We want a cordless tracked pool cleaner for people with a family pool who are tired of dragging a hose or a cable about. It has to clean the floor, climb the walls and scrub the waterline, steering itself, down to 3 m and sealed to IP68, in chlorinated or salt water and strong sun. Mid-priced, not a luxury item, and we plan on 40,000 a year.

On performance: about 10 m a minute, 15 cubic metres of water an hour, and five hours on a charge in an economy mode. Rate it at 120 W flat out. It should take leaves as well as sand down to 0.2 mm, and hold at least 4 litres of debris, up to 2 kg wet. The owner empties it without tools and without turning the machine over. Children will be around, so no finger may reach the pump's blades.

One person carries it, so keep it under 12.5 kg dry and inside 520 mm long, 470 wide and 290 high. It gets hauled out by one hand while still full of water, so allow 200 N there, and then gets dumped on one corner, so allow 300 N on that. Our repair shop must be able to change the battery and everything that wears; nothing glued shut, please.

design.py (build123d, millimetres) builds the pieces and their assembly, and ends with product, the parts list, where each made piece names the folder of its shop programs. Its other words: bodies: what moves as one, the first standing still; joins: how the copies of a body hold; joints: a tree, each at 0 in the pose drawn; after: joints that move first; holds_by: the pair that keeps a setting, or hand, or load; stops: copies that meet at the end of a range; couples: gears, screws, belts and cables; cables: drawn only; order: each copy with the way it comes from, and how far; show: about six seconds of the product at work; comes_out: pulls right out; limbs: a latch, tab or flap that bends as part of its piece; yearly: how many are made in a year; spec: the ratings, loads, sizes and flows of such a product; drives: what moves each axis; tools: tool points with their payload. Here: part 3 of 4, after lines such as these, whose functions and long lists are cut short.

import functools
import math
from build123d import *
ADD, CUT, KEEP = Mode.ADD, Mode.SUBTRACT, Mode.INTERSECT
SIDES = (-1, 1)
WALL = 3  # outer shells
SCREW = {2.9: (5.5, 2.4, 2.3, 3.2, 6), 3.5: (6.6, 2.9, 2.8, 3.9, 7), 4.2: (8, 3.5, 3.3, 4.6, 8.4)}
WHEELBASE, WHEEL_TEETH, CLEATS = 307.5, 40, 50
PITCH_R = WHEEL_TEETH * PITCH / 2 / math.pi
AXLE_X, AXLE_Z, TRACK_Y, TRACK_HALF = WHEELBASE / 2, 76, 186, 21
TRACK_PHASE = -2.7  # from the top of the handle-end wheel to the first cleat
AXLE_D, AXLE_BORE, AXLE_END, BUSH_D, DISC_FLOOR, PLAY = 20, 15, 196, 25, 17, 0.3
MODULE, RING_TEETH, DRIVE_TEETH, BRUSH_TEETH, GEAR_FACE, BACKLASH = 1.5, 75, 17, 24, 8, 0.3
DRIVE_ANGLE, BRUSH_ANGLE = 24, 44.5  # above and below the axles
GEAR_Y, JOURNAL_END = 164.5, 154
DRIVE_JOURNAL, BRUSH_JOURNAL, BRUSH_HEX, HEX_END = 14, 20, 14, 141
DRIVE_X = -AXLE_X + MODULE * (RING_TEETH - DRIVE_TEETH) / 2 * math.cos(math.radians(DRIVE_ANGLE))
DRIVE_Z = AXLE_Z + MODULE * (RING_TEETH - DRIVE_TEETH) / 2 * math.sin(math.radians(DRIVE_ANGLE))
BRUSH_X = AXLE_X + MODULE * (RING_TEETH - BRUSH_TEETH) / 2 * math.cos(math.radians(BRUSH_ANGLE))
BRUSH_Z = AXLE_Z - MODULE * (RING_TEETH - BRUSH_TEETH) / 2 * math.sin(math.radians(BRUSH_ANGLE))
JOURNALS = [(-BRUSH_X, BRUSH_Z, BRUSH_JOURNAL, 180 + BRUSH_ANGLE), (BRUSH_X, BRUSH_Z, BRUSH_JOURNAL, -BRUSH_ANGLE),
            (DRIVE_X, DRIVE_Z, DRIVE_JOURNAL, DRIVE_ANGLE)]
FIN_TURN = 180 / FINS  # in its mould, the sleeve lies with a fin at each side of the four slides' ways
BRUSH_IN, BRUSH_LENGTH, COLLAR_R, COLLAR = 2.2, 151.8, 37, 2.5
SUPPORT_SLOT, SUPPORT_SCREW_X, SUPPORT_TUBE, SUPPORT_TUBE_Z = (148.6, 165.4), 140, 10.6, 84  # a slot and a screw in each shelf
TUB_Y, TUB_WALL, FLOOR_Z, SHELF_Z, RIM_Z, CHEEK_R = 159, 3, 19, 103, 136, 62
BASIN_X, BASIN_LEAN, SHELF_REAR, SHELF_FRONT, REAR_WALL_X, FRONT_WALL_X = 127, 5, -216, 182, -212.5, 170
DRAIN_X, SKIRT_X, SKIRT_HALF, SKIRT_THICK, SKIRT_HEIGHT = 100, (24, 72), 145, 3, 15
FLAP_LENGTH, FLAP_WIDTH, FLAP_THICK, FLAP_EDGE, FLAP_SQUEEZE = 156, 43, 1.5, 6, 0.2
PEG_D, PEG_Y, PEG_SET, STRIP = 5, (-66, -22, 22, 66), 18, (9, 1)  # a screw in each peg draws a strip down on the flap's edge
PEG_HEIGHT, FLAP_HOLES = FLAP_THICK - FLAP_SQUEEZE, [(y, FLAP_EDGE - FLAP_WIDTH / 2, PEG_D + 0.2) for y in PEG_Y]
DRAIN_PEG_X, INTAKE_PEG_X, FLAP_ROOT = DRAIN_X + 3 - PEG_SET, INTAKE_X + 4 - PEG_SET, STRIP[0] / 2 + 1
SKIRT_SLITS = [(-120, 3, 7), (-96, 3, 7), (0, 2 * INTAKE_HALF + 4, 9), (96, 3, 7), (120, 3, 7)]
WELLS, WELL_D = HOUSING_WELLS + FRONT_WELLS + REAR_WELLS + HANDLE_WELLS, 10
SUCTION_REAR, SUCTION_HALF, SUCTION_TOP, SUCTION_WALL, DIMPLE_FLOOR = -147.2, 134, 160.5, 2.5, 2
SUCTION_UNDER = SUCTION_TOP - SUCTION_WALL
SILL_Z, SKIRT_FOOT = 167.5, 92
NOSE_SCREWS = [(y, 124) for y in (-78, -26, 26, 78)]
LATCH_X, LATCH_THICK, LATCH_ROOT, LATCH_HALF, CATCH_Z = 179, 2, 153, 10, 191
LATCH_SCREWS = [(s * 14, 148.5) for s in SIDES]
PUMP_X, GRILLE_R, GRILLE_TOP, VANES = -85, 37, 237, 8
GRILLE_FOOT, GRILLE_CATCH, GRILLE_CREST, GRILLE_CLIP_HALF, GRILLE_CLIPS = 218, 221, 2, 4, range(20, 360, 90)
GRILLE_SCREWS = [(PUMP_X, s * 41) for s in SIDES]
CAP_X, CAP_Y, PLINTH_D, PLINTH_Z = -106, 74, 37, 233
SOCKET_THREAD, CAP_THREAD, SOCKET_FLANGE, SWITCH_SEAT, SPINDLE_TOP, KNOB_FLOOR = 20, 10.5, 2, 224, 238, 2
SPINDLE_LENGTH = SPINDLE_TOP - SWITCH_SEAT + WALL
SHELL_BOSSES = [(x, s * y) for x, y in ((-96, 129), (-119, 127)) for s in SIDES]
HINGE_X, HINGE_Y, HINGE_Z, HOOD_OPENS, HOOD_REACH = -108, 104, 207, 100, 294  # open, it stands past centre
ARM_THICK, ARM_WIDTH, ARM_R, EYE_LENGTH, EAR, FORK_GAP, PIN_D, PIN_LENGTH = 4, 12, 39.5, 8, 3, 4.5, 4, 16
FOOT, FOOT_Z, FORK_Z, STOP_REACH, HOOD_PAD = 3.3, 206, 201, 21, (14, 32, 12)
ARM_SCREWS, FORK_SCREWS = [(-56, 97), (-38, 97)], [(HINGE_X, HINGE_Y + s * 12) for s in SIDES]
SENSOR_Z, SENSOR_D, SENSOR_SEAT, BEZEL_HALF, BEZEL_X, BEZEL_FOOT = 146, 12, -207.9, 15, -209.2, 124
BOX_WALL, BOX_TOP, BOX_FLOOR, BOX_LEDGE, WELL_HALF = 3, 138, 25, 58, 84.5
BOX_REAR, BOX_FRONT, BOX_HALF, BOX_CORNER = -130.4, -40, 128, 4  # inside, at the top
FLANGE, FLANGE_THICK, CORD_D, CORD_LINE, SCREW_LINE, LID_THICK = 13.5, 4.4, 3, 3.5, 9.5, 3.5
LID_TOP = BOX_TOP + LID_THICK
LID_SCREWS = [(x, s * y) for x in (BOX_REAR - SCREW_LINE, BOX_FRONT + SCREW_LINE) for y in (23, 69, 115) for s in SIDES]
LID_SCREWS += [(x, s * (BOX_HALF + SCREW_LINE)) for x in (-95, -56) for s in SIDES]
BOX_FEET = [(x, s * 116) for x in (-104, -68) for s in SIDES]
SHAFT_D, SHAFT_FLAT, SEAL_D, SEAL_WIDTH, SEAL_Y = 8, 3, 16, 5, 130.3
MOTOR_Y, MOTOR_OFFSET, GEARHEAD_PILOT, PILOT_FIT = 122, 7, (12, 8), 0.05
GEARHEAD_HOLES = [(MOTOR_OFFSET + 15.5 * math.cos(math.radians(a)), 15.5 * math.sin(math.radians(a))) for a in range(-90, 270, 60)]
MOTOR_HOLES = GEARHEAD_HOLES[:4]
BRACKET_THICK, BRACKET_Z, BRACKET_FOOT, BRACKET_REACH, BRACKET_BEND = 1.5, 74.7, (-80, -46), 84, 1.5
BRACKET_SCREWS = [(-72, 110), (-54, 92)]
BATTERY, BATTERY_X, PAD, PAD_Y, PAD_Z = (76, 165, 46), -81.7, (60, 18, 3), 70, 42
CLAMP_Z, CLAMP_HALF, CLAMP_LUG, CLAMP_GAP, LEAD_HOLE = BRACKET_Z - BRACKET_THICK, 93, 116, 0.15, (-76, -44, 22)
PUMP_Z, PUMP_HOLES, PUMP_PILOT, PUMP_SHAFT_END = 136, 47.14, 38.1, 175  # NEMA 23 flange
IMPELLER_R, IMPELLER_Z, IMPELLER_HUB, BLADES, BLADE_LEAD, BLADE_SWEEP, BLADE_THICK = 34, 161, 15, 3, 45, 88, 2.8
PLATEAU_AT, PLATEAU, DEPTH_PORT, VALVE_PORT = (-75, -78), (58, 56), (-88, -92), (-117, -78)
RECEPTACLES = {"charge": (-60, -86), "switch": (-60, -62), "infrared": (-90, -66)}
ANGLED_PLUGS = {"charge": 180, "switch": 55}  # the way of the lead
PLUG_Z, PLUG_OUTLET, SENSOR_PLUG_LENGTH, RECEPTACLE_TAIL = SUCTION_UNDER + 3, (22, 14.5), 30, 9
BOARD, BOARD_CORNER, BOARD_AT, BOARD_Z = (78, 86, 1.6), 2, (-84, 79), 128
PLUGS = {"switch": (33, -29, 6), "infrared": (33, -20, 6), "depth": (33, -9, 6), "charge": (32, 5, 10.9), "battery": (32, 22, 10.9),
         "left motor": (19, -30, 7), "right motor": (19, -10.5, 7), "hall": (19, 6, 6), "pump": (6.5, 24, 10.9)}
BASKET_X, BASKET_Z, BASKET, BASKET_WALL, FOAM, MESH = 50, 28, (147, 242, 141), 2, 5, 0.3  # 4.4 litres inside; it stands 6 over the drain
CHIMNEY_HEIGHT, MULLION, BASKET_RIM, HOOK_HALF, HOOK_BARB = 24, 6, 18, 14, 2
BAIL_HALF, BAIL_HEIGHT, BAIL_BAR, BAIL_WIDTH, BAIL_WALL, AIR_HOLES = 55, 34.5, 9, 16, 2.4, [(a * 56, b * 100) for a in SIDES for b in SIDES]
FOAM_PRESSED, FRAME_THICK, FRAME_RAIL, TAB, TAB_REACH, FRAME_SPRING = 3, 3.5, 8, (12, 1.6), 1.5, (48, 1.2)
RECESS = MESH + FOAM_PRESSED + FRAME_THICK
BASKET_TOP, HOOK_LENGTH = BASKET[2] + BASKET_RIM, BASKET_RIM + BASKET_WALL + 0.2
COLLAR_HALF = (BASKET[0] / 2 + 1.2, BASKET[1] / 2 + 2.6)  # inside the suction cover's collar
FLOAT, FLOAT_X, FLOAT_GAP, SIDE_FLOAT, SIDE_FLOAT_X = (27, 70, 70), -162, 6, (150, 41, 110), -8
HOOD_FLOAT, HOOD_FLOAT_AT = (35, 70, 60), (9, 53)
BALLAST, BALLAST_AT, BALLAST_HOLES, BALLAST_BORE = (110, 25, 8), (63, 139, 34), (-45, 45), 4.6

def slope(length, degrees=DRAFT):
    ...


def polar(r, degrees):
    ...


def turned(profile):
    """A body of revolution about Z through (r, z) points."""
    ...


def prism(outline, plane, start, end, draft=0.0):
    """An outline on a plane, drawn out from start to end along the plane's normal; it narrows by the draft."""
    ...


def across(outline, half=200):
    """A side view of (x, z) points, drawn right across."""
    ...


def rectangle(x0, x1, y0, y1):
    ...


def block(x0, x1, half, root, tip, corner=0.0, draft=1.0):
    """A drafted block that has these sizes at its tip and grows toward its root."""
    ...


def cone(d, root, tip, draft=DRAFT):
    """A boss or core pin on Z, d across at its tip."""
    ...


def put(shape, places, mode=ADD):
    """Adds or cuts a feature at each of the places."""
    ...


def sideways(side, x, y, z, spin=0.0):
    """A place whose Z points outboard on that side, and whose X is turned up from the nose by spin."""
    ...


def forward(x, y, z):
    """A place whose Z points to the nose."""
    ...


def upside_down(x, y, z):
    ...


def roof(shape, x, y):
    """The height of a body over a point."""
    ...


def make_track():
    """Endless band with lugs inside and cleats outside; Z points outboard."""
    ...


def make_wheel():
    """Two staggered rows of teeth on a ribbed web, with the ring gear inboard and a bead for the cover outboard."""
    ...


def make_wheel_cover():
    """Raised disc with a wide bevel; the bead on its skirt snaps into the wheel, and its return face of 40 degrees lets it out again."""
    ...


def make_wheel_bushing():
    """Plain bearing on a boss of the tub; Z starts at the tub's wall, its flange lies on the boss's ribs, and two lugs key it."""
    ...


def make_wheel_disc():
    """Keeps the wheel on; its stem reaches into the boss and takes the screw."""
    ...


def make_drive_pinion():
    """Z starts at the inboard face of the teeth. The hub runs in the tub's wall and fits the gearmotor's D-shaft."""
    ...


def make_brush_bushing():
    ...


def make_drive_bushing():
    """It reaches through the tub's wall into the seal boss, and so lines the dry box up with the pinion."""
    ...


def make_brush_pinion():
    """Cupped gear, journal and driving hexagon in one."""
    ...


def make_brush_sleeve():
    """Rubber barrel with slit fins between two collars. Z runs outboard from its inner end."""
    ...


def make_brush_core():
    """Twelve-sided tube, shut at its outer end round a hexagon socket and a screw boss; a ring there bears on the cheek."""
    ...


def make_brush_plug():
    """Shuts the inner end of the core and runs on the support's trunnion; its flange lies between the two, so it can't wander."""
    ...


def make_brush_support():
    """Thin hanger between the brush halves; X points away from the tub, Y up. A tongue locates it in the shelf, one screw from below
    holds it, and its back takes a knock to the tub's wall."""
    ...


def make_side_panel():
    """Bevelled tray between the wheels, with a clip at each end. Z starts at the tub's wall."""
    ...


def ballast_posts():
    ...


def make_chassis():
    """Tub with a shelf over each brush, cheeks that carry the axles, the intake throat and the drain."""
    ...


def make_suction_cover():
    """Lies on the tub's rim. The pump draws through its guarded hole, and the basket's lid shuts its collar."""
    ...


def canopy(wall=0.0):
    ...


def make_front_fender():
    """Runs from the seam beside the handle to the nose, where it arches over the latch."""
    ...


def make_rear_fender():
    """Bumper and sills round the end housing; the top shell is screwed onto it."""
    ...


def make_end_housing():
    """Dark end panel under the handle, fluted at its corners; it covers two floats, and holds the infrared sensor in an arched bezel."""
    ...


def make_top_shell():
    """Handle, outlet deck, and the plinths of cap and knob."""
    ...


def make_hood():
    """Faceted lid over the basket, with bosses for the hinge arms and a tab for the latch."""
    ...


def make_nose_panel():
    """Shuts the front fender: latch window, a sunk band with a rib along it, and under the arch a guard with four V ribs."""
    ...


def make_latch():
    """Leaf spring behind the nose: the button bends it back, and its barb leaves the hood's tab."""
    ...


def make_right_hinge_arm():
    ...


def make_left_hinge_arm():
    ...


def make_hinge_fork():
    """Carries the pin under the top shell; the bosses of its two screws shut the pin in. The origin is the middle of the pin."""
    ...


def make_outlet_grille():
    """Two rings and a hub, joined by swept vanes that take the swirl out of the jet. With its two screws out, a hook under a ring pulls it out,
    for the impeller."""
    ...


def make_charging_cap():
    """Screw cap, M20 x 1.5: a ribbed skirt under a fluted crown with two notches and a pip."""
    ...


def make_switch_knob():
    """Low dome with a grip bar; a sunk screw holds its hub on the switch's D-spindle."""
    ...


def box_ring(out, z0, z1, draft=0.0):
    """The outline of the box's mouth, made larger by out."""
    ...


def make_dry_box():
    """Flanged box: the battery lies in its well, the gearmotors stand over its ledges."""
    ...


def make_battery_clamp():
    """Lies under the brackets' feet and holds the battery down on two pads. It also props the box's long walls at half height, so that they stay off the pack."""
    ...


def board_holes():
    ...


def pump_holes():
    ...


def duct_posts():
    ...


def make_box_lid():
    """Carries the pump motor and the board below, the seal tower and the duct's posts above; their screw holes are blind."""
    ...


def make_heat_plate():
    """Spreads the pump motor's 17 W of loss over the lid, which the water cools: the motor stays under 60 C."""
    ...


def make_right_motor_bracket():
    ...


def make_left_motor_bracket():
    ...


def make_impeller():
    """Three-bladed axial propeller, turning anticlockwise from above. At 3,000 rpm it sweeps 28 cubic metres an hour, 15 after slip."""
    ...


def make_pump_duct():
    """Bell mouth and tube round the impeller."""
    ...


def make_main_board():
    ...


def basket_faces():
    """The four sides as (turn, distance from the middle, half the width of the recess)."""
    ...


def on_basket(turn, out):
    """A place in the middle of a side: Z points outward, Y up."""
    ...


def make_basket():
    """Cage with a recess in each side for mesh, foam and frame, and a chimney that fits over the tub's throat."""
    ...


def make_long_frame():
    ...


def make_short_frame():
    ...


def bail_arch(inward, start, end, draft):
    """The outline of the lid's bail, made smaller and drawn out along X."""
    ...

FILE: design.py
def make_basket_lid():
    """Plate with a spigot, air holes, a bail for four fingers on a backbone, and a hook under each short flange of the basket."""
    a, b, inner, catch = BASKET[0] / 2, BASKET[1] / 2, RECESS + 2.1, -HOOK_LENGTH
    wide, long, side = COLLAR_HALF[0] + 2.2, COLLAR_HALF[1] + 2.2, BAIL_WIDTH / 2
    hook = [(b + 0.45, 1), (b + 0.2, catch), (b - HOOK_BARB, catch), (b - HOOK_BARB, catch - 0.5), (b + 0.7, catch - 4.5), (b + 1.65, catch - 4.5), (b + 1.95, 1)]
    with BuildPart() as bail:
        add(bail_arch(0, 0, side, 1))
        add(bail_arch(BAIL_WALL, BAIL_WALL / 2, side, -1) - bail_arch(BAIL_BAR - BAIL_WALL, BAIL_WALL / 2, side, 1), mode=CUT)
        add(bail_arch(BAIL_BAR, 0, side, -1), mode=CUT)
        add(across(rectangle(-side, side, BASKET_WALL, BAIL_HEIGHT)), mode=KEEP)
        mirror(about=Plane.YZ)
    with BuildPart() as lid:
        add(across([(-wide, 0), (wide, 0), (wide, BASKET_WALL), (0, BASKET_WALL + slope(wide)), (-wide, BASKET_WALL)]))
        add(block(-wide, wide, long, 0, 2 * BASKET_WALL, 3, 0), mode=KEEP)
        add(block(inner - a, a - inner, b - inner, 0, -5, 2) - block(inner + 1.4 - a, a - inner - 1.4, b - inner - 1.4, 0, -5, 1, -1))
        add(bail.part)
        both = [Rot(0, 0, turn) for turn in (90, 270)]
        backbone = across([(BAIL_HALF - 1, 1), (b - 5, 1), (b - 5, 4), (BAIL_HALF - 1, 15)], 2) & block(0, b, 0.8, 0, 15)
        put(backbone, both)
        put(across(hook, HOOK_HALF + 1) & block(b - 3, b + 3, HOOK_HALF, 1, catch - 4.5), both)
        put(block(b - HOOK_BARB - 0.4, b + 0.45, HOOK_HALF + 0.8, 0, 2 * BASKET_WALL, draft=0), both, CUT)
        put(cone(3, 0, 2 * BASKET_WALL, 0), AIR_HOLES, CUT)
    return lid.part


def sheet(length, width, thickness, holes=(), slits=()):
    """A die-cut rectangle; holes are (x, y, d), slits (x, width, depth) from its lower edge."""
    with BuildPart() as cut:
        with BuildSketch():
            RectangleRounded(length, width, 0.5)
            for x, y, d in holes:
                with Locations((x, y)):
                    Circle(d / 2, mode=CUT)
            for x, wide, depth in slits:
                with Locations((x, -width / 2)):
                    Rectangle(wide, 2 * depth, mode=CUT)
        extrude(amount=thickness)
    return cut.part


def filter_sizes(side):
    return 2 * basket_faces()[side][2] - 1, BASKET[2] - 2 * BASKET_WALL - 1


def make_long_mesh():
    return sheet(*filter_sizes(0), MESH)


def make_short_mesh():
    return sheet(*filter_sizes(1), MESH)


def make_long_foam():
    return sheet(*filter_sizes(0), FOAM)


def make_short_foam():
    return sheet(*filter_sizes(1), FOAM)


def make_flap():
    """Non-return flap, clamped along one edge."""
    return sheet(FLAP_LENGTH, FLAP_WIDTH, FLAP_THICK, FLAP_HOLES)


def strip_holes():
    return [(y, 0, SCREW[2.9][3]) for y in PEG_Y]


def make_flap_strip():
    """Screwed down onto the pegs, it squeezes the flap by an eighth."""
    return sheet(FLAP_LENGTH, *STRIP, strip_holes())


def make_skirt():
    return sheet(2 * SKIRT_HALF, SKIRT_HEIGHT, SKIRT_THICK, slits=SKIRT_SLITS)


def make_battery_pad():
    """Squeezed by a quarter: two under the clamp, and one on each side of the pack, which takes up its scatter in the well."""
    return sheet(*PAD)


def make_hood_pad():
    """Squeezed by a third on the basket's bail: it holds the basket down, and lifts the hood by 5 when the latch lets go."""
    return sheet(*HOOD_PAD)


def make_ballast():
    """Flat bar, screwed low in the tub to right the robot as it sinks."""
    with BuildPart() as bar:
        Box(*BALLAST, align=(Align.CENTER, Align.CENTER, Align.MIN))
        with Locations(*[(x, 0) for x in BALLAST_HOLES]):
            Hole(BALLAST_BORE / 2)
    return bar.part


def make_float():
    """Closed-cell block; two stand on the tub's rear shelf."""
    with BuildPart() as float_block:
        Box(*FLOAT)
    return float_block.part


def make_hood_float():
    """Closed-cell block; two lie under the hood, behind the basket's bail."""
    with BuildPart() as float_block:
        Box(*HOOD_FLOAT)
    return float_block.part


def make_side_float():
    """Closed-cell block behind a side panel."""
    with BuildPart() as float_block:
        Box(*SIDE_FLOAT)
    return float_block.part


# ---------------------------------------------------------------- bought parts

def make_tapping_screw(d, length):
    head, high = SCREW[d][:2]
    with BuildPart() as screw:
        add(turned([(0, -length), (0.1 * d, -length), (d / 2, 0.8 * d - length), (d / 2, 0), (head / 2, 0), (head / 2, 0.58 * high), (0.33 * head, high),
                    (0, high)]))
    return screw.part


def make_machine_screw(d, length):
    """ISO 7045."""
    head, high = {3: (5.6, 2.4), 4: (8, 3.1)}[d]
    with BuildPart() as screw:
        add(turned([(0, -length), (0.39 * d, -length), (d / 2, 0.12 * d - length), (d / 2, 0), (head / 2, 0), (head / 2, 0.45 * high), (0.3 * head, high),
                    (0, high)]))
    return screw.part


def make_nut(d, flats, thickness):
    with BuildPart() as nut:
        with BuildSketch():
            RegularPolygon(flats / 2, 6, major_radius=False)
            Circle(d / 2, mode=CUT)
        extrude(amount=thickness)
    return nut.part


def make_gearmotor():
    """Z is the output shaft, and starts at the gearhead's face."""
    with BuildPart() as motor:
        put(turned([(0, 0), (18.5, 0), (18.5, -26), (17.9, -26), (17.9, -78), (17, -78), (17, -88), (0, -88)]), [(MOTOR_OFFSET, 0)])
        r, length = GEARHEAD_PILOT[0] / 2, GEARHEAD_PILOT[1]
        add(turned([(0, 0), (r, 0), (r, length - 0.6), (r - 0.6, length), (0, length)]))
        add(cone(SHAFT_D + 0.06, length, -12, 0) + cone(SHAFT_D + 4, -10, -12, 0), mode=CUT)
        put(cone(3, 0, -6, 0), GEARHEAD_HOLES, CUT)
    return motor.part


def d_shaft(start, end, flat_length):
    with BuildPart() as shaft:
        add(turned([(0, start), (SHAFT_D / 2, start), (SHAFT_D / 2, end - 0.5), (SHAFT_D / 2 - 0.5, end), (2, end), (2, end - 10), (0, end - 10)]))
        add(prism(rectangle(SHAFT_FLAT, SHAFT_D, -SHAFT_D, SHAFT_D), Plane.XY, end - flat_length, end), mode=CUT)
    return shaft.part


def make_gearmotor_shaft():
    with BuildPart() as shaft:
        add(d_shaft(-11.9, JOURNAL_END - MOTOR_Y, JOURNAL_END - HEX_END + 0.5))
        add(cone(SHAFT_D + 3, -11.9, -10.1, 0))
    return shaft.part


def make_pump_motor():
    """Brushless, with a NEMA 23 flange; Z starts at the flange's face."""
    with BuildPart() as motor:
        with BuildSketch():
            RectangleRounded(56.4, 56.4, 4.6)
            with GridLocations(PUMP_HOLES, PUMP_HOLES, 2, 2):
                Circle(2.3, mode=CUT)
        extrude(amount=-4)
        add(turned([(0, 1.6), (PUMP_PILOT / 2, 1.6), (PUMP_PILOT / 2, 0), (27, 0), (27, -57), (25, -59), (0, -59)]))
        add(turned([(0, 1.6), (SHAFT_D / 2 + 0.03, 1.6), (SHAFT_D / 2 + 0.03, -9.9), (14.5, -9.9), (14.5, -44.1), (SHAFT_D / 2 + 0.03, -44.1),
                    (SHAFT_D / 2 + 0.03, -53), (0, -53)]), mode=CUT)
    return motor.part


def make_pump_rotor():
    with BuildPart() as rotor:
        add(d_shaft(-52, PUMP_SHAFT_END - PUMP_Z, PUMP_SHAFT_END - IMPELLER_Z + 0.5))
        add(cone(28, -44, -10, 0))
    return rotor.part


def make_lip_seal():
    """As sold: its rubber case is 0.25 over the bore, and its lip 0.5 under the shaft."""
    case = SEAL_D / 2 + 0.125
    with BuildPart() as seal:
        add(turned([(case, 0), (case, SEAL_WIDTH), (6.8, SEAL_WIDTH), (6.8, 1.2), (5.4, 1.2), (5.4, 4.2), (4.6, 4.2), (SHAFT_D / 2 - 0.25, 3.4), (4.5, 2),
                    (4.5, 0)]))
    return seal.part


def make_box_seal():
    path = box_ring(CORD_LINE, 0, 1).faces().sort_by(Axis.Z)[0].outer_wire()
    with BuildPart() as cord:
        with BuildSketch(Plane(path @ 0, z_dir=path % 0)):
            Circle(CORD_D / 2)
        sweep(path=path)
    return cord.part


def make_battery():
    """Two layers of seven 21700 cells in holders at a pitch of 22.6, with the protection board at one end, in shrink sleeve."""
    with BuildPart() as pack:
        Box(*BATTERY, align=(Align.CENTER, Align.CENTER, Align.MIN))
        fillet(pack.edges().filter_by(Axis.Z), 6)
    return pack.part


def make_receptacle():
    """M8 panel receptacle; Z starts at the panel's outer face."""
    with BuildPart() as receptacle:
        add(turned([(0, -RECEPTACLE_TAIL), (4, -RECEPTACLE_TAIL), (4, 0), (6, 0), (6, 2.5), (4, 2.5), (4, 9.5), (2.8, 9.5), (2.8, 3.5), (0, 3.5)]))
    return receptacle.part


def make_plug():
    """Angled M8 plug with a coupling nut; its lead leaves along X."""
    reach, level = PLUG_OUTLET
    with BuildPart() as plug:
        add(turned([(4, 0), (5, 0), (5, 9), (4.6, 9), (4.6, 18), (3, 19.5), (0, 19.5), (0, 6.5), (4, 6.5)]))
        put(cone(6, 0, reach, 2), [forward(0, 0, level)])
    return plug.part


def make_sensor_plug():
    """Straight M8 plug, 10 across, so that it passes through the sensor's hole and nut."""
    with BuildPart() as plug:
        add(turned([(4, 0), (5, 0), (5, 9), (4.6, 9), (4.6, 22), (3, SENSOR_PLUG_LENGTH), (0, SENSOR_PLUG_LENGTH), (0, 6.5), (4, 6.5)]))
    return plug.part


def make_relief_valve():
    """One-way valve in an M10 bulkhead; Z starts at the lid's outer face. The box is also tested for leaks through it."""
    with BuildPart() as valve:
        add(turned([(3, -11), (5, -11), (5, 0), (8, 0), (8, 6), (6.5, 6), (6.5, 10), (5.5, 11), (0, 11), (0, 3), (3, 3)]))
    return valve.part


def make_depth_sensor():
    with BuildPart() as sensor:
        add(turned([(0, -11), (5, -11), (5, 0), (8, 0), (8, 7), (2, 7), (2, 4), (0, 4)]))
    return sensor.part


def make_infrared_sensor():
    """M12 barrel with a flange and a lens; Z looks out."""
    with BuildPart() as sensor:
        add(turned([(0, -26), (SENSOR_D / 2, -26), (SENSOR_D / 2, 0), (8, 0), (8, 1), (5.5, 1.4), (5, 0.8), (0, 1.6)]))
    return sensor.part


def make_charging_socket():
    """M20 panel socket with two sunk pins; Z starts at the plinth."""
    r = SOCKET_THREAD / 2
    with BuildPart() as socket:
        add(turned([(0, -24), (7, -24), (7, -12), (r, -12), (r, 0), (14, 0), (14, SOCKET_FLANGE), (r, SOCKET_FLANGE), (r, 12), (7, 12), (7, 2), (0, 2)]))
        add(prism(rectangle(r - 0.85, r + 1, -r, r), Plane.XY, -12, 0), mode=CUT)
        put(cone(2, 2, 9, 0), [(0, -3), (0, 3)])
    return socket.part


def make_cap_washer():
    with BuildPart() as washer:
        add(turned(rectangle(SOCKET_THREAD / 2, 13.5, 0, 1.2)))
    return washer.part


def make_switch():
    """Sealed rotary switch with an M12 bush; Z starts under the panel."""
    with BuildPart() as switch:
        add(turned([(0, -18), (11, -18), (11, 0), (6, 0), (6, 7.4), (3.05, 7.4), (3.05, -6.1), (0, -6.1)]))
        add(prism(rectangle(5.45, 7, -7, 7), Plane.XY, 0, 7.4), mode=CUT)
    return switch.part


def make_switch_spindle():
    top = SPINDLE_LENGTH
    with BuildPart() as spindle:
        add(cone(6, -6, top, 0))
        add(prism(rectangle(1.5, 4, -4, 4), Plane.XY, top - 9, top), mode=CUT)
        add(cone(3, top, top - 6, 0), mode=CUT)
    return spindle.part


def make_hinge_pin():
    with BuildPart() as pin:
        add(turned([(0, 0), (PIN_D / 2 - 0.4, 0), (PIN_D / 2, 0.4), (PIN_D / 2, PIN_LENGTH - 0.4), (PIN_D / 2 - 0.4, PIN_LENGTH), (0, PIN_LENGTH)]))
    return pin.part


# ---------------------------------------------------------------- assembly

CORNERS = [(s, end) for s in SIDES for end in SIDES]  # side, then end: right rear, right front, left rear, left front
CAP_Z = PLINTH_Z + SOCKET_FLANGE + 1


def wheel_spin(side, end):
    """In mesh with the track, which sets the two wheels half a pitch apart, and with two fins of each brush astride the floor."""
    return side * math.degrees(TRACK_PHASE / PITCH_R) - (2 if end > 0 else 1.5) * 360 / WHEEL_TEETH


def meshed(side, end, direction, teeth):
    """The spin of a pinion that stands in that direction from its wheel's axle."""
    return direction + (wheel_spin(side, end) - direction) * RING_TEETH / teeth


def at_axle(side, end, y):
    return sideways(side, end * AXLE_X, y, AXLE_Z, wheel_spin(side, end) if y == TRACK_Y else 0)

def at_brush(side, end, y):
    spin = meshed(side, end, -BRUSH_ANGLE if end > 0 else 180 + BRUSH_ANGLE, BRUSH_TEETH)
    return sideways(side, end * BRUSH_X, y, BRUSH_Z, spin + (side * end > 0) * 360 / BRUSH_TEETH)


def at_drive(side, y):
    return sideways(side, DRIVE_X, y, DRIVE_Z, meshed(side, -1, DRIVE_ANGLE, DRIVE_TEETH))


def upright(x, y, z):
    """A place whose X points to the nose and whose Y points up."""
    return Location((x, y, z), (90, 0, 0))


def under_hood(x, y=0):
    """A place on the inside of the hood's crown, whose Z points down from it."""
    point = lambda a, b: Vector(x + a, y + b, roof(canopy(WALL), x + a, y + b))
    along, sideward = point(1, 0) - point(-1, 0), point(0, 1) - point(0, -1)
    return Location(Plane(point(0, 0), x_dir=along, z_dir=sideward.cross(along)))


def copies(name, count, first=1):
    return [f"{name}-{k}" for k in range(first, first + count)]


if __name__ == "__main__":
    track, wheel, cover, bushing, disc = make_track(), make_wheel(), make_wheel_cover(), make_wheel_bushing(), make_wheel_disc()
    sleeve, core, plug, support, panel = make_brush_sleeve(), make_brush_core(), make_brush_plug(), make_brush_support(), make_side_panel()
    drive_pinion, brush_pinion, gearmotor, gearmotor_shaft = make_drive_pinion(), make_brush_pinion(), make_gearmotor(), make_gearmotor_shaft()
    lip_seal, fork, pin, flap, skirt = make_lip_seal(), make_hinge_fork(), make_hinge_pin(), make_flap(), make_skirt()
    meshes, foams, pad, float_block = (make_long_mesh(), make_short_mesh()), (make_long_foam(), make_short_foam()), make_battery_pad(), make_float()
    ballast, side_float, receptacle, lead_plug = make_ballast(), make_side_float(), make_receptacle(), make_plug()
    large, medium, small = make_tapping_screw(4.2, 16), make_tapping_screw(3.5, 13), make_tapping_screw(2.9, 9.5)
    long, m3, m4, m8_nut = make_tapping_screw(4.2, 19), make_machine_screw(3, 6), make_machine_screw(4, 10), make_nut(8, 11, 2.5)
    brush_bushing, drive_bushing, strip, m10_nut = make_brush_bushing(), make_drive_bushing(), make_flap_strip(), make_nut(10, 16, 5)
    frames, hood_float = (make_long_frame(), make_short_frame()), make_hood_float()
    basket, chimney_top = Location((BASKET_X, 0, BASKET_Z)), BASKET_Z + CHIMNEY_HEIGHT
    strips = [Location((INTAKE_PEG_X, 0, chimney_top + PEG_HEIGHT), (0, 0, 90)), upside_down(DRAIN_PEG_X, 0, FLOOR_Z - PEG_HEIGHT) * Rot(0, 0, 90)]
    sides = basket_faces()
    assembly = Compound(children=[
        Location() * make_chassis(),  # Chassis-1
        Location() * make_suction_cover(),  # Suction cover-1
        Location() * make_front_fender(),  # Front fender-1
        Location() * make_rear_fender(),  # Rear fender-1
        Location() * make_nose_panel(),  # Nose panel-1
        Location() * make_end_housing(),  # End housing-1
        Location() * make_top_shell(),  # Top shell-1
        Location() * make_hood(),  # Hood-1
        under_hood(BASKET_X) * make_hood_pad(),  # Hood pad-1
        Location() * make_latch(),  # Latch-1
        upright(HINGE_X, -HINGE_Y, HINGE_Z) * make_right_hinge_arm(),  # Right hinge arm-1
        upright(HINGE_X, HINGE_Y, HINGE_Z) * make_left_hinge_arm(),  # Left hinge arm-1
        *[Location((HINGE_X, s * HINGE_Y, HINGE_Z)) * fork for s in SIDES],  # Hinge fork
        *[sideways(s, HINGE_X, HINGE_Y - PIN_LENGTH / 2, HINGE_Z) * pin for s in SIDES],  # Hinge pin
        Location((PUMP_X, 0, GRILLE_FOOT)) * make_outlet_grille(),  # Outlet grille-1
        *[Location((x, y, GRILLE_TOP)) * small for x, y in GRILLE_SCREWS],  # Grille screw
        Location((CAP_X, -CAP_Y, PLINTH_Z)) * make_charging_socket(),  # Charging socket-1
        Location((CAP_X, -CAP_Y, PLINTH_Z - 3.8 - 5)) * make_nut(SOCKET_THREAD, 24, 5),  # Socket nut-1
        Location((CAP_X, -CAP_Y, PLINTH_Z + SOCKET_FLANGE)) * make_cap_washer(),  # Cap washer-1
        Location((CAP_X, -CAP_Y, CAP_Z)) * make_charging_cap(),  # Charging cap-1
        Location((CAP_X, CAP_Y, SWITCH_SEAT - WALL)) * make_switch(),  # Switch-1
        Location((CAP_X, CAP_Y, SWITCH_SEAT - WALL)) * make_switch_spindle(),  # Switch spindle-1
        Location((CAP_X, CAP_Y, SWITCH_SEAT)) * make_nut(12, 14, 3),  # Switch nut-1
        Location((CAP_X, CAP_Y, PLINTH_Z + 0.5)) * make_switch_knob(),  # Switch knob-1
        Location((CAP_X, CAP_Y, SPINDLE_TOP + KNOB_FLOOR)) * m3,  # Knob screw-1
        Location((SENSOR_SEAT, 0, SENSOR_Z), (0, -90, 0)) * make_infrared_sensor(),  # Infrared sensor-1
        forward(SENSOR_SEAT + WALL, 0, SENSOR_Z) * make_nut(SENSOR_D, 15, 4),  # Sensor nut-1
        *[sideways(s, 0, TRACK_Y, AXLE_Z) * track for s in SIDES],  # Track
        *[at_axle(s, end, TRACK_Y) * wheel for s, end in CORNERS],  # Wheel
        *[at_axle(s, end, TRACK_Y) * cover for s, end in CORNERS],  # Wheel cover
        *[at_axle(s, end, TUB_Y) * bushing for s, end in CORNERS],  # Wheel bushing
        *[at_axle(s, end, TUB_Y) * disc for s, end in CORNERS],  # Wheel disc
        *[at_axle(s, end, TUB_Y + DISC_FLOOR + 2.6) * large for s, end in CORNERS],  # Axle screw
        *[sideways(s, 0, TUB_Y, AXLE_Z) * panel for s in SIDES],  # Side panel
        *[at_brush(s, end, BRUSH_IN) * Rot(0, 0, -FIN_TURN) * sleeve for s, end in CORNERS],  # Brush sleeve
        *[at_brush(s, end, BRUSH_IN) * core for s, end in CORNERS],  # Brush core
        *[at_brush(s, end, BRUSH_IN) * plug for s, end in CORNERS],  # Brush plug
        *[at_brush(s, end, GEAR_Y) * brush_pinion for s, end in CORNERS],  # Brush pinion
        *[at_brush(s, end, HEX_END + 2.5) * medium for s, end in CORNERS],  # Brush screw
        *[Rot(0, 0, turn) * upright(BRUSH_X, 0, BRUSH_Z) * support for turn in (180, 0)],  # Brush support
        *[upside_down(end * SUPPORT_SCREW_X, 0, SHELF_Z - 3) * medium for end in SIDES],  # Support screw
        *[sideways(s, x, TUB_Y, z, key) * brush_bushing for s in SIDES for x, z, _, key in JOURNALS[:2]],  # Brush bushing
        *[sideways(s, DRIVE_X, TUB_Y, DRIVE_Z, DRIVE_ANGLE) * drive_bushing for s in SIDES],  # Drive bushing
        *[at_drive(s, GEAR_Y) * drive_pinion for s in SIDES],  # Drive pinion
        *[at_drive(s, JOURNAL_END + 2.5) * m4 for s in SIDES],  # Pinion screw
        *[sideways(s, DRIVE_X, MOTOR_Y, DRIVE_Z) * gearmotor for s in SIDES],  # Gearmotor
        *[at_drive(s, MOTOR_Y) * gearmotor_shaft for s in SIDES],  # Gearmotor shaft
        Location() * make_right_motor_bracket(),  # Right motor bracket-1
        Location() * make_left_motor_bracket(),  # Left motor bracket-1
        *[sideways(s, DRIVE_X + x, MOTOR_Y + BRACKET_THICK, DRIVE_Z + z) * m3 for s in SIDES for x, z in MOTOR_HOLES],  # Motor screw
        *[Location((x, s * y, BRACKET_Z + BRACKET_THICK)) * large for s in SIDES for x, y in BRACKET_SCREWS],  # Bracket screw
        Location() * make_dry_box(),  # Dry box-1
        Location() * make_box_lid(),  # Box lid-1
        Location((0, 0, BOX_TOP - 0.3 * CORD_D)) * make_box_seal(),  # Box seal-1
        *[Location((x, y, LID_TOP)) * medium for x, y in LID_SCREWS],  # Lid screw
        *[upside_down(x, y, FLOOR_Z) * large for x, y in BOX_FEET],  # Box screw
        *[sideways(s, DRIVE_X, SEAL_Y + k * SEAL_WIDTH, DRIVE_Z) * lip_seal for s in SIDES for k in (0, 1)],  # Lip seal
        *[Location((PUMP_X, 0, LID_TOP + k * SEAL_WIDTH)) * lip_seal for k in (0, 1)],  # Lip seal
        Location((BATTERY_X, 0, BOX_FLOOR)) * make_battery(),  # Battery-1
        *[Location((BATTERY_X, s * PAD_Y, BOX_FLOOR + BATTERY[2])) * pad for s in SIDES],  # Battery pad
        *[Location((BATTERY_X, 0, PAD_Z), (0, 0, 90 * k)) * forward(BATTERY[k % 2] / 2, 0, 0) * pad for k in range(4)],  # Battery pad
        Location((0, 0, CLAMP_Z)) * make_battery_clamp(),  # Battery clamp-1
        Location((0, 0, PUMP_Z)) * make_heat_plate(),  # Heat plate-1
        Location((PUMP_X, 0, PUMP_Z)) * make_pump_motor(),  # Pump motor-1
        Location((PUMP_X, 0, PUMP_Z)) * make_pump_rotor(),  # Pump rotor-1
        *[upside_down(x, y, PUMP_Z - 4) * large for x, y in pump_holes()],  # Pump screw
        Location((PUMP_X, 0, IMPELLER_Z)) * make_impeller(),  # Impeller-1
        Location((PUMP_X, 0, PUMP_SHAFT_END + 2.5)) * m4,  # Impeller screw-1
        Location((PUMP_X, 0, SUCTION_TOP)) * make_pump_duct(),  # Pump duct-1
        *[Location((x, y, SUCTION_TOP + 2.6)) * medium for x, y in duct_posts()],  # Duct screw
        upside_down(*BOARD_AT, BOARD_Z) * make_main_board(),  # Main board-1
        *[upside_down(x, y, BOARD_Z - BOARD[2]) * small for x, y in board_holes()],  # Board screw
        *[Location((x, y, SUCTION_UNDER)) * receptacle for x, y in RECEPTACLES.values()],  # Receptacle
        *[upside_down(x, y, SUCTION_UNDER - BOX_WALL) * m8_nut for x, y in RECEPTACLES.values()],  # Receptacle nut
        *[Location((*RECEPTACLES[name], PLUG_Z), (0, 0, way)) * lead_plug for name, way in ANGLED_PLUGS.items()],  # Plug
        Location((*RECEPTACLES["infrared"], PLUG_Z)) * make_sensor_plug(),  # Sensor plug-1
        Location((*DEPTH_PORT, SUCTION_UNDER)) * make_depth_sensor(),  # Depth sensor-1
        upside_down(*DEPTH_PORT, SUCTION_UNDER - BOX_WALL) * m10_nut,  # Depth sensor nut-1
        Location((*VALVE_PORT, LID_TOP)) * make_relief_valve(),  # Relief valve-1
        upside_down(*VALVE_PORT, BOX_TOP) * m10_nut,  # Relief valve nut-1
        basket * make_basket(),  # Basket-1
        Location((BASKET_X, 0, BASKET_Z + BASKET_TOP)) * make_basket_lid(),  # Basket lid-1
        *[basket * on_basket(turn, out) * meshes[0] for turn, out, _ in sides[::2]],  # Long mesh
        *[basket * on_basket(turn, out) * meshes[1] for turn, out, _ in sides[1::2]],  # Short mesh
        *[basket * on_basket(turn, out + MESH) * foams[0] for turn, out, _ in sides[::2]],  # Long foam
        *[basket * on_basket(turn, out + MESH) * foams[1] for turn, out, _ in sides[1::2]],  # Short foam
        *[basket * on_basket(turn, out + MESH + FOAM_PRESSED) * frames[0] for turn, out, _ in sides[::2]],  # Long frame
        *[basket * on_basket(turn, out + MESH + FOAM_PRESSED) * frames[1] for turn, out, _ in sides[1::2]],  # Short frame
        Location((INTAKE_PEG_X + FLAP_WIDTH / 2 - FLAP_EDGE, 0, chimney_top), (0, 0, -90)) * flap,  # Flap-1
        Location((DRAIN_PEG_X + FLAP_WIDTH / 2 - FLAP_EDGE, 0, FLOOR_Z - FLAP_THICK), (0, 0, -90)) * flap,  # Flap-2
        *[place * strip for place in strips],  # Flap strip
        *[place * Pos(y, 0, STRIP[1]) * small for place in strips for y in PEG_Y],  # Flap screw
        *[forward(x - SKIRT_THICK / 2, 0, FLOOR_Z - SKIRT_HEIGHT / 2) * skirt for x in SKIRT_X],  # Skirt
        *[Location((FLOAT_X, s * (FLOAT[1] + FLOAT_GAP) / 2, SHELF_Z + TUB_WALL + FLOAT[2] / 2)) * float_block for s in SIDES],  # Float
        *[under_hood(HOOD_FLOAT_AT[0], s * HOOD_FLOAT_AT[1]) * Location((0, 0, HOOD_FLOAT[0] / 2), (0, 90, 0)) * hood_float for s in SIDES],  # Hood float
        *[Location((SIDE_FLOAT_X, s * (TUB_Y + SIDE_FLOAT[1] / 2), AXLE_Z)) * side_float for s in SIDES],  # Side float
        *[Location((BALLAST_AT[0], s * BALLAST_AT[1], BALLAST_AT[2])) * ballast for s in SIDES],  # Ballast
        *[Location((x, y, BALLAST_AT[2] + BALLAST[2])) * long for x, y in ballast_posts()],  # Ballast screw
        *[upside_down(x, y, top - TUB_WALL) * large for x, y, top in WELLS],  # Body screw
        *[upside_down(x, y, SILL_Z - WALL) * large for x, y in SHELL_BOSSES],  # Shell screw
        *[forward(FRONT_WALL_X - 2.8, y, z) * Rot(180, 0, 0) * medium for y, z in NOSE_SCREWS],  # Nose screw
        *[forward(LATCH_X - LATCH_THICK, y, z) * Rot(180, 0, 0) * small for y, z in LATCH_SCREWS],  # Latch screw
        *[upside_down(x, s * y, FORK_Z - FOOT) * medium for s in SIDES for x, y in FORK_SCREWS],  # Fork screw
        *[upside_down(x, s * y, FOOT_Z - FOOT) * medium for s in SIDES for x, y in ARM_SCREWS],  # Arm screw
    ])


# ---------------------------------------------------------------- product

def made(name, material, finish, **more):
    return {name: {"folder": name.lower().replace(" ", "_"), "material": material, "finish": finish, **more}}


def screws(standard, *names):
    return {name: {"bought": standard, "material": "stainless steel 316", "finish": "stainless steel"} for name in names}


def thread(male, d, pitch, z0, z1, x=0, y=0):
    return {"male": male, "d": d, "pitch": pitch, "from": [x, y, z0], "to": [x, y, z1]}


def step(names, way=None, travel=40, **more):
    return {"put": [names] if isinstance(names, str) else names, **({"from": way, "travel": travel} if way else {}), **more}


UP, DOWN, AHEAD, ASTERN, PORT, STARBOARD = [0, 0, 1], [0, 0, -1], [1, 0, 0], [-1, 0, 0], [0, 1, 0], [0, -1, 0]
ENCODER_X, ENCODER_Y = DRIVE_X + MOTOR_OFFSET + 17, MOTOR_Y - 83  # where a gearmotor's lead leaves it
OUTER_LANE, INNER_LANE = BOX_FRONT - 6.5, BOX_FRONT - 13.5
GLOSS, DARK, GREY, BLACK, WHITE = "#1f4f7c plastic", "#39455c plastic", "#66708c plastic", "black plastic", "white plastic"
# Both kinds of motor are ordered with a long shaft, tapped M4 at its end
GEARMOTOR = "37 mm DC gear motor 24 V 15 W, 50:1, 110 rpm, 0.9 N m, stainless 8 mm D-shaft, Hall encoder"
PUMP_MOTOR = "brushless motor 24 V 63 W, 3000 rpm, 0.2 N m, NEMA 23 flange, stainless shaft, Hall sensors for 3.3 V, two ball bearings"
SWITCH = "sealed rotary switch IP68, off-on with detent, 30 V 1 A, M12 bush, 6 mm D-spindle tapped M3"
SIDE_NAMES = {-1: "right", 1: "left"}
END_NAMES = {-1: "rear", 1: "front"}


def side_steps(s):
    """Pinions, panel, wheels and track of one side."""
    k, out = (s + 1) // 2, [0, s, 0]
    pair = lambda name: copies(name, 2, 2 * k + 1)
    return [step(pair("Brush bushing"), out), step(pair("Brush pinion"), out), step(pair("Brush screw"), out),
            step(f"Drive pinion-{k + 1}", out), step(f"Pinion screw-{k + 1}", out),
            step(f"Side float-{k + 1}", out), step(f"Side panel-{k + 1}", out, 70), step(pair("Wheel bushing"), out, 50), step(pair("Wheel"), out, 60),
            step(pair("Wheel disc"), out), step(pair("Axle screw"), out), step(pair("Wheel cover"), out, 20),
            step(f"Track-{k + 1}", in_place="wound")]  # it is endless, and is stretched over the wheels from the side


def drive_steps(s):
    k, out = (s + 1) // 2, [0, s, 0]
    name = f"{SIDE_NAMES[s]} drive unit"
    return [{"group": name, "steps": [step([f"Gearmotor-{k + 1}", f"Gearmotor shaft-{k + 1}"]), step(f"{SIDE_NAMES[s].title()} motor bracket-1", out),
                                      step(copies("Motor screw", 4, 4 * k + 1), out, 15)]},
            step("@" + name, path=[[0, -s * 28, 0], [0, 0, 80]]), step(copies("Bracket screw", 2, 2 * k + 1), UP, 90)]


def hinge_steps(s):
    k, name = (s + 1) // 2 + 1, f"{SIDE_NAMES[s]} hinge"
    return [{"group": name, "steps": [step(f"Hinge fork-{k}"), step(f"{SIDE_NAMES[s].title()} hinge arm-1", DOWN, 20), step(f"Hinge pin-{k}", [0, s, 0], 20)]},
            step("@" + name, DOWN, 60), step(copies("Fork screw", 2, 2 * k - 1), DOWN)]


def roller_steps(end):
    k, name = (end + 1) // 2 + 1, f"{END_NAMES[end]} roller"
    halves = []
    for s, n in ((-1, k), (1, k + 2)):
        halves += [{"group": f"brush {n}", "steps": [step(f"Brush core-{n}"), step(f"Brush sleeve-{n}", [0, s, 0], 160),
                                                     step(f"Brush plug-{n}", [0, -s, 0], 20)]}, step(f"@brush {n}", [0, s, 0], 20)]
    return [{"group": name, "steps": [step(f"Brush support-{k}"), *halves]}, step("@" + name, DOWN, 130), step(f"Support screw-{k}", DOWN, 110)]


def frame_steps(size, side):
    """Each frame hooks into the upper flange and is swung shut."""
    steps = []
    for n, (turn, out, _) in enumerate(basket_faces()[side::2], 1):
        (dx, dy), reach = polar(1, turn), out + MESH + FOAM_PRESSED + TAB[1]
        hinge = {"at": [BASKET_X + reach * dx, reach * dy, BASKET_Z + BASKET[2] - BASKET_WALL], "axis": [dy, -dx, 0], "angle": 6}
        steps += [step(f"{size} mesh-{n}", [dx, dy, 0], 20), step(f"{size} foam-{n}", [dx, dy, 0], 20),
                  step(f"{size} frame-{n}", turn=hinge, path=[[0.4 * dx, 0.4 * dy, -4], [20 * dx, 20 * dy, 0]])]
    return steps


def brush_body(n):
    return [f"Brush {piece}-{n}" for piece in ("core", "sleeve", "plug", "pinion", "screw")]


def cable(d, finish, *points):
    return {"d": d, "finish": finish, "through": [["frame", list(at), list(way)] for at, way in points]}


def plug(name):
    x, y, height = PLUGS[name]
    return (BOARD_AT[0] + x, BOARD_AT[1] + y, BOARD_Z - BOARD[2] - height), UP


def into_plug(name):
    (x, y), (reach, level) = RECEPTACLES[name], PLUG_OUTLET
    dx, dy = polar(1, ANGLED_PLUGS[name])
    return (x + reach * dx, y + reach * dy, PLUG_Z + level), [-dx, -dy, 0]


def tail(name):
    return (*RECEPTACLES[name], SUCTION_UNDER - RECEPTACLE_TAIL), DOWN


def past_pump(z, until, x=OUTER_LANE):
    """A lane in the dry box, between the pump motor and the front wall."""
    return [((x, y, z), PORT) for y in (-26, until)]


def service_loop(d, y, z):
    """A lead's slack lies in a hairpin before the right gearmotor, and comes back along the inner lane."""
    r = 3 * d + 1
    return [((INNER_LANE - 2 * r, y, z), STARBOARD), ((INNER_LANE - r, y - r, z), AHEAD), ((INNER_LANE, y, z), PORT)]


product = {
    "name": "Cordless tracked pool cleaner",
    "yearly": 40000,
    "pieces": {
        **made("Chassis", "ABS", "#232b40 plastic"), **made("Suction cover", "ABS", "#232b40 plastic"), **made("Front fender", "ASA", GLOSS),
        **made("Rear fender", "ASA", GLOSS), **made("Nose panel", "ASA", GREY),
        **made("End housing", "ASA", DARK), **made("Top shell", "ASA", GLOSS), **made("Hood", "ASA", GLOSS), **made("Latch", "acetal (POM)", GREY),
        **made("Right hinge arm", "PBT-GF30", BLACK), **made("Left hinge arm", "PBT-GF30", BLACK), **made("Hinge fork", "PBT-GF30", BLACK),
        **made("Outlet grille", "ASA", "#19b98c plastic"), **made("Switch knob", "ASA", DARK),
        **made("Charging cap", "acetal (POM)", DARK, threads=[thread(False, SOCKET_THREAD, 1.5, 0, CAP_THREAD)]),
        **made("Track", "TPU", "#2a3350 rubber"), **made("Wheel", "acetal (POM)", GREY), **made("Wheel cover", "ASA", GREY),
        **made("Side panel", "ASA", "#56617c plastic"),
        **made("Wheel bushing", "HDPE", WHITE), **made("Wheel disc", "acetal (POM)", BLACK), **made("Drive pinion", "acetal (POM)", BLACK),
        **made("Brush pinion", "acetal (POM)", BLACK), **made("Brush bushing", "HDPE", WHITE), **made("Drive bushing", "HDPE", WHITE),
        **made("Brush sleeve", "rubber EPDM", "#1a2070 rubber"), **made("Brush core", "ABS", DARK), **made("Brush plug", "HDPE", WHITE),
        **made("Brush support", "acetal (POM)", DARK),
        **made("Dry box", "PC-ABS V0", BLACK), **made("Box lid", "PC-ABS V0", BLACK), **made("Impeller", "PP-GF30", BLACK), **made("Pump duct", "ABS", DARK),
        **made("Right motor bracket", "galvanised steel DX51D", "zinc steel"), **made("Left motor bracket", "galvanised steel DX51D", "zinc steel"),
        **made("Battery clamp", "galvanised steel DX51D", "zinc steel"), **made("Flap strip", "stainless steel 316", "stainless steel"),
        **made("Heat plate", "aluminium 5052-H32", "aluminium"), **made("Main board", "FR4", "green plastic"), **made("Basket", "PP", WHITE),
        **made("Basket lid", "PP", WHITE), **made("Long frame", "PP-GF30", DARK), **made("Short frame", "PP-GF30", DARK),
        # clean, mesh and foam together lose 0.3 kPa at 15 cubic metres an hour; the foam comes out to be washed, or to run on the mesh alone
        # the mesh is woven, 180 microns, and the foam reticulated, 60 pores an inch; both are drawn as plain sheets
        **made("Long mesh", "PP", "light grey plastic", flexible=True), **made("Short mesh", "PP", "light grey plastic", flexible=True),
        **made("Long foam", "foam", "dark grey rubber"), **made("Short foam", "foam", "dark grey rubber"),
        **made("Flap", "rubber EPDM", "black rubber"), **made("Skirt", "rubber EPDM", "black rubber"),
        **made("Battery pad", "foam", "black rubber"), **made("Hood pad", "foam", "black rubber"), **made("Float", "foam", WHITE),
        **made("Side float", "foam", WHITE), **made("Hood float", "foam", WHITE),
        **made("Ballast", "stainless steel 316", "stainless steel"),
        "Gearmotor": {"bought": GEARMOTOR, "finish": "zinc steel", "grams": 330, "threads": [thread(False, 3, 0.5, 0, -6, x, y) for x, y in GEARHEAD_HOLES]},
        "Gearmotor shaft": {"bought": GEARMOTOR, "material": "stainless steel 316", "finish": "stainless steel", "grams": 20,
                            "threads": [thread(False, 4, 0.7, JOURNAL_END - MOTOR_Y, JOURNAL_END - MOTOR_Y - 10)]},
        "Pump motor": {"bought": PUMP_MOTOR, "finish": "blackened steel", "grams": 490},
        "Pump rotor": {"bought": PUMP_MOTOR, "material": "stainless steel 316", "finish": "stainless steel", "grams": 160,
                       "threads": [thread(False, 4, 0.7, PUMP_SHAFT_END - PUMP_Z, PUMP_SHAFT_END - PUMP_Z - 10)]},
        "Battery": {"bought": "lithium-ion battery pack 7S2P 21700, 25.5 V 10 Ah, with protection board, temperature cut-off and thermistor", "finish": "blue plastic",
                    "grams": 1250},
        "Lip seal": {"bought": "radial shaft seal 8 x 16 x 5, stainless spring", "material": "rubber FKM", "finish": "brown rubber", "grams": 2},
        "Box seal": {"bought": "O-ring 220 x 3, EPDM 70", "material": "rubber EPDM", "finish": "black rubber", "grams": 6},
        # charging takes two poles for each lead; the three pairs have four, three and five poles, so that no plug fits a wrong place,
        # and are drawn alike
        "Receptacle": {"bought": "M8 panel receptacle IP68, keyed, 4 A a pole, potted, with O-ring and leads", "material": "stainless steel 316",
                       "finish": "stainless steel", "grams": 7,
                       "threads": [thread(True, 8, 0.5, 0, -RECEPTACLE_TAIL), thread(True, 8, 1, 2.5, 9.5)]},
        "Receptacle nut": {"bought": "panel nut M8 x 0.5", "material": "stainless steel 316", "finish": "stainless steel", "grams": 1,
                           "threads": [thread(False, 8, 0.5, 0, 2.5)]},
        "Plug": {"bought": "angled M8 plug IP68, keyed, 4 A a pole, moulded onto its lead, stainless coupling nut", "material": "PVC", "finish": BLACK,
                 "grams": 6, "threads": [thread(False, 8, 1, 0, 6.5)]},
        "Sensor plug": {"bought": "straight M8 plug IP68, keyed, moulded onto its lead, stainless coupling nut", "material": "PVC", "finish": BLACK,
                        "grams": 5, "threads": [thread(False, 8, 1, 0, 6.5)]},
        "Relief valve": {"bought": "pressure relief valve IP68, opens outward at 0.15 bar, 6 mm bore, M10 bulkhead with O-ring",
                         "material": "stainless steel 316", "finish": "stainless steel", "grams": 12, "threads": [thread(True, 10, 1.5, 0, -11)]},
        "Depth sensor": {"bought": "pressure sensor 2 bar, 3.3 V I2C, M10 bulkhead with O-ring", "material": "stainless steel 316",
                         "finish": "stainless steel", "grams": 14, "threads": [thread(True, 10, 1.5, 0, -11)]},
        **screws("ISO4035 M10", "Depth sensor nut", "Relief valve nut"),
        "Infrared sensor": {"bought": "potted infrared distance sensor IP68, 3.3 V, M12 barrel", "material": "PC", "finish": BLACK, "grams": 12,
                            "threads": [thread(True, SENSOR_D, 1, 0, -26)]},
        "Sensor nut": {"bought": "plastic lock nut M12 x 1", "material": "PA6", "finish": BLACK, "grams": 1, "threads": [thread(False, SENSOR_D, 1, 0, 4)]},
        "Charging socket": {"bought": "potted two-pin charging socket IP68, 30 V 5 A, M20", "material": "PA6", "finish": BLACK, "grams": 18,
                            "threads": [thread(True, SOCKET_THREAD, 1.5, 0, -12), thread(True, SOCKET_THREAD, 1.5, SOCKET_FLANGE, 12)]},
        "Socket nut": {"bought": "plastic lock nut M20 x 1.5", "material": "PA6", "finish": BLACK, "grams": 2,
                       "threads": [thread(False, SOCKET_THREAD, 1.5, 0, 5)]},
        "Cap washer": {"bought": "flat silicone washer 20 x 27 x 1.2", "material": "silicone", "finish": "grey rubber", "grams": 0.4},
        "Switch": {"bought": SWITCH, "material": "PA6", "finish": BLACK, "grams": 16, "threads": [thread(True, 12, 0.75, 0, 7.4)]},
        "Switch spindle": {"bought": SWITCH, "material": "stainless steel 316", "finish": "stainless steel", "grams": 5,
                           "threads": [thread(False, 3, 0.5, SPINDLE_LENGTH, SPINDLE_LENGTH - 6)]},
        "Switch nut": {"bought": "panel nut M12 x 0.75", "material": "stainless steel 316", "finish": "stainless steel", "grams": 1.4,
                       "threads": [thread(False, 12, 0.75, 0, 3)]},
        **screws(f"ISO2338 {PIN_D}x{PIN_LENGTH}", "Hinge pin"), **screws("TAPPING 4.2x19", "Ballast screw"),
        # the machine screws are bought with a locking patch on the thread
        **screws("ISO7045 M3x6", "Motor screw", "Knob screw"), **screws("ISO7045 M4x10", "Pinion screw", "Impeller screw"),
        **screws("TAPPING 4.2x16", "Axle screw", "Bracket screw", "Box screw", "Pump screw", "Body screw", "Shell screw"),
        **screws("TAPPING 3.5x13", "Brush screw", "Lid screw", "Duct screw", "Nose screw", "Fork screw", "Arm screw", "Support screw"),
        **screws("TAPPING 2.9x9.5", "Board screw", "Latch screw", "Flap screw", "Grille screw"),
    },
    "bodies": {
        "frame": ["Chassis-1"],
        **{f"{SIDE_NAMES[s]} {END_NAMES[end]} wheel": [f"Wheel-{n}", f"Wheel cover-{n}"] for n, (s, end) in enumerate(CORNERS, 1)},
        **{f"{SIDE_NAMES[s]} {END_NAMES[end]} brush": brush_body(n) for n, (s, end) in enumerate(CORNERS, 1)},
        **{f"{SIDE_NAMES[s]} pinion": [f"Gearmotor shaft-{n}", f"Drive pinion-{n}", f"Pinion screw-{n}"] for n, s in enumerate(SIDES, 1)},
        "impeller": ["Pump rotor-1", "Impeller-1", "Impeller screw-1"],
        "hood": ["Hood-1", "Hood pad-1", *copies("Hood float", 2), "Right hinge arm-1", "Left hinge arm-1", *copies("Arm screw", 4)],
        "basket": ["Basket-1", "Basket lid-1", "Flap-1", "Flap strip-1", *copies("Flap screw", 4),
                   *[copy for size in ("Long", "Short") for layer in ("mesh", "foam", "frame") for copy in copies(f"{size} {layer}", 2)]],
        "cap": ["Charging cap-1"],
        "knob": ["Switch knob-1", "Switch spindle-1", "Knob screw-1"],
    },
    "joins": [
        *[[f"Wheel cover-{n}", f"Wheel-{n}", "snap"] for n in range(1, 5)],
        *[[f"Brush {piece}-{n}", f"Brush core-{n}", "press"] for piece in ("sleeve", "plug") for n in range(1, 5)],
        *[[copy, "Chassis-1", "snap"] for copy in copies("Side panel", 2)],
        *[[copy, "Chassis-1", "press"] for copy in copies("Skirt", 2) + copies("Brush bushing", 4) + copies("Drive bushing", 2)],
        *[[copy, "Dry box-1", "press"] for copy in copies("Drive bushing", 2)],
        *[[copy, "Chassis-1", "glue"] for copy in copies("Float", 2) + copies("Side float", 2)],  # self-adhesive, like the next two lines
        *[[copy, "Hood-1", "glue"] for copy in ["Hood pad-1", *copies("Hood float", 2)]],
        *[[copy, "Battery-1", "glue"] for copy in copies("Battery pad", 6)],
        ["Heat plate-1", "Box lid-1", "glue"],  # heat-conducting tape
        *[[f"Lip seal-{n}", "Dry box-1" if n < 5 else "Box lid-1", "press"] for n in range(1, 7)],
        *[[copy, "Basket-1", "weld"] for copy in copies("Long mesh", 2) + copies("Short mesh", 2)],
        *[[copy, "Basket-1", "snap"] for copy in copies("Long frame", 2) + copies("Short frame", 2)],
        ["Basket lid-1", "Basket-1", "snap"], ["Outlet grille-1", "Top shell-1", "snap"],
    ],

    "joints": [
        *[{"name": f"{SIDE_NAMES[s]} {'track' if end < 0 else 'idler'}", "type": "hinge", "on": "frame", "moves": f"{SIDE_NAMES[s]} {END_NAMES[end]} wheel",
           "at": [end * AXLE_X, s * TRACK_Y, AXLE_Z], "axis": [0, 1, 0]} for s, end in CORNERS],
        *[{"name": f"{SIDE_NAMES[s]} {END_NAMES[end]} brush", "type": "hinge", "on": "frame", "moves": f"{SIDE_NAMES[s]} {END_NAMES[end]} brush",
           "at": [end * BRUSH_X, s * TUB_Y, BRUSH_Z], "axis": [0, 1, 0]} for s, end in CORNERS],
        *[{"name": f"{SIDE_NAMES[s]} pinion", "type": "hinge", "on": "frame", "moves": f"{SIDE_NAMES[s]} pinion", "at": [DRIVE_X, s * MOTOR_Y, DRIVE_Z],
           "axis": [0, 1, 0]} for s in SIDES],
        {"name": "pump", "type": "hinge", "on": "frame", "moves": "impeller", "at": [PUMP_X, 0, PUMP_Z], "axis": UP},
        # shut, the latch holds the hood against its pad; open, its weight keeps it on its stops
        {"name": "hood", "type": "hinge", "on": "frame", "moves": "hood", "at": [HINGE_X, 0, HINGE_Z], "axis": [0, -1, 0], "range": [0, HOOD_OPENS],
         "after": {"latch": 5}, "holds_by": "hand"},
        {"name": "basket", "type": "slide", "on": "frame", "moves": "basket", "at": [BASKET_X, 0, BASKET_Z], "axis": UP, "range": [0, 200],
         "after": {"latch": 5, "hood": HOOD_OPENS}, "comes_out": True, "holds_by": "hand"},
        {"name": "cap", "type": "screw", "on": "frame", "moves": "cap", "at": [CAP_X, -CAP_Y, CAP_Z], "axis": UP, "pitch": 1.5, "range": [0, 2200],
         "comes_out": True},
        {"name": "switch", "type": "hinge", "on": "frame", "moves": "knob", "at": [CAP_X, CAP_Y, PLINTH_Z], "axis": UP, "range": [0, 90],
         "holds_by": ["Switch spindle-1", "Switch-1"]},
    ],
    "limbs": [
        {"name": "latch", "of": "Latch-1", "box": [[170, -30, LATCH_ROOT + 2], [205, 30, 200]], "at": [LATCH_X - LATCH_THICK / 2, 0, LATCH_ROOT + 2],
         "axis": [0, -1, 0], "range": [0, 5]},
        *[{"name": name, "of": f"Flap-{n}", "box": [[-FLAP_LENGTH, FLAP_EDGE + FLAP_ROOT - FLAP_WIDTH / 2, -1], [FLAP_LENGTH, FLAP_WIDTH, 3]], "at": at, "axis": [0, way, 0],
           "range": [0, most]}
          for n, name, at, way, most in ((1, "intake flap", [INTAKE_PEG_X + FLAP_ROOT, 0, BASKET_Z + CHIMNEY_HEIGHT + FLAP_THICK / 2], -1, 60),
                                         (2, "drain flap", [DRAIN_PEG_X + FLAP_ROOT, 0, FLOOR_Z - FLAP_THICK / 2], 1, 25))],
    ],
    "stops": [{"joint": "hood", "at": 0, "between": ["Hood-1", "Front fender-1"]},
              {"joint": "hood", "at": HOOD_OPENS, "between": ["Right hinge arm-1", "Top shell-1"]},
              {"joint": "basket", "at": 0, "between": ["Basket-1", "Chassis-1"]}],
    "couples": [
        *[{"follows": f"{SIDE_NAMES[s]} pinion", "drive": f"{SIDE_NAMES[s]} track", "ratio": RING_TEETH / DRIVE_TEETH,
           "between": [f"Drive pinion-{n}", f"Wheel-{2 * n - 1}"]} for n, s in enumerate(SIDES, 1)],
        *[{"follows": f"{SIDE_NAMES[s]} idler", "drive": f"{SIDE_NAMES[s]} track", "between": [f"Wheel-{2 * n}", f"Wheel-{2 * n - 1}"],
           "belt": f"Track-{n}"} for n, s in enumerate(SIDES, 1)],
        *[{"follows": f"{SIDE_NAMES[s]} {END_NAMES[end]} brush", "drive": f"{SIDE_NAMES[s]} {'track' if end < 0 else 'idler'}",
           "ratio": RING_TEETH / BRUSH_TEETH, "between": [f"Brush pinion-{n}", f"Wheel-{n}"]} for n, (s, end) in enumerate(CORNERS, 1)],
    ],
    "drives": [*[{"joint": f"{SIDE_NAMES[s]} track", "by": [f"Gearmotor-{n}", f"Gearmotor shaft-{n}"], "rated": 3.5, "peak": 7, "speed": 149}
                 for n, s in enumerate(SIDES, 1)],
               {"joint": "pump", "by": ["Pump motor-1", "Pump rotor-1"], "rated": 0.2, "peak": 0.4, "speed": 18000}],
    "tools": [{"on": "Basket-1", "at": [BASKET_X, 0, BASKET_Z + 60], "payload_kg": 2}],
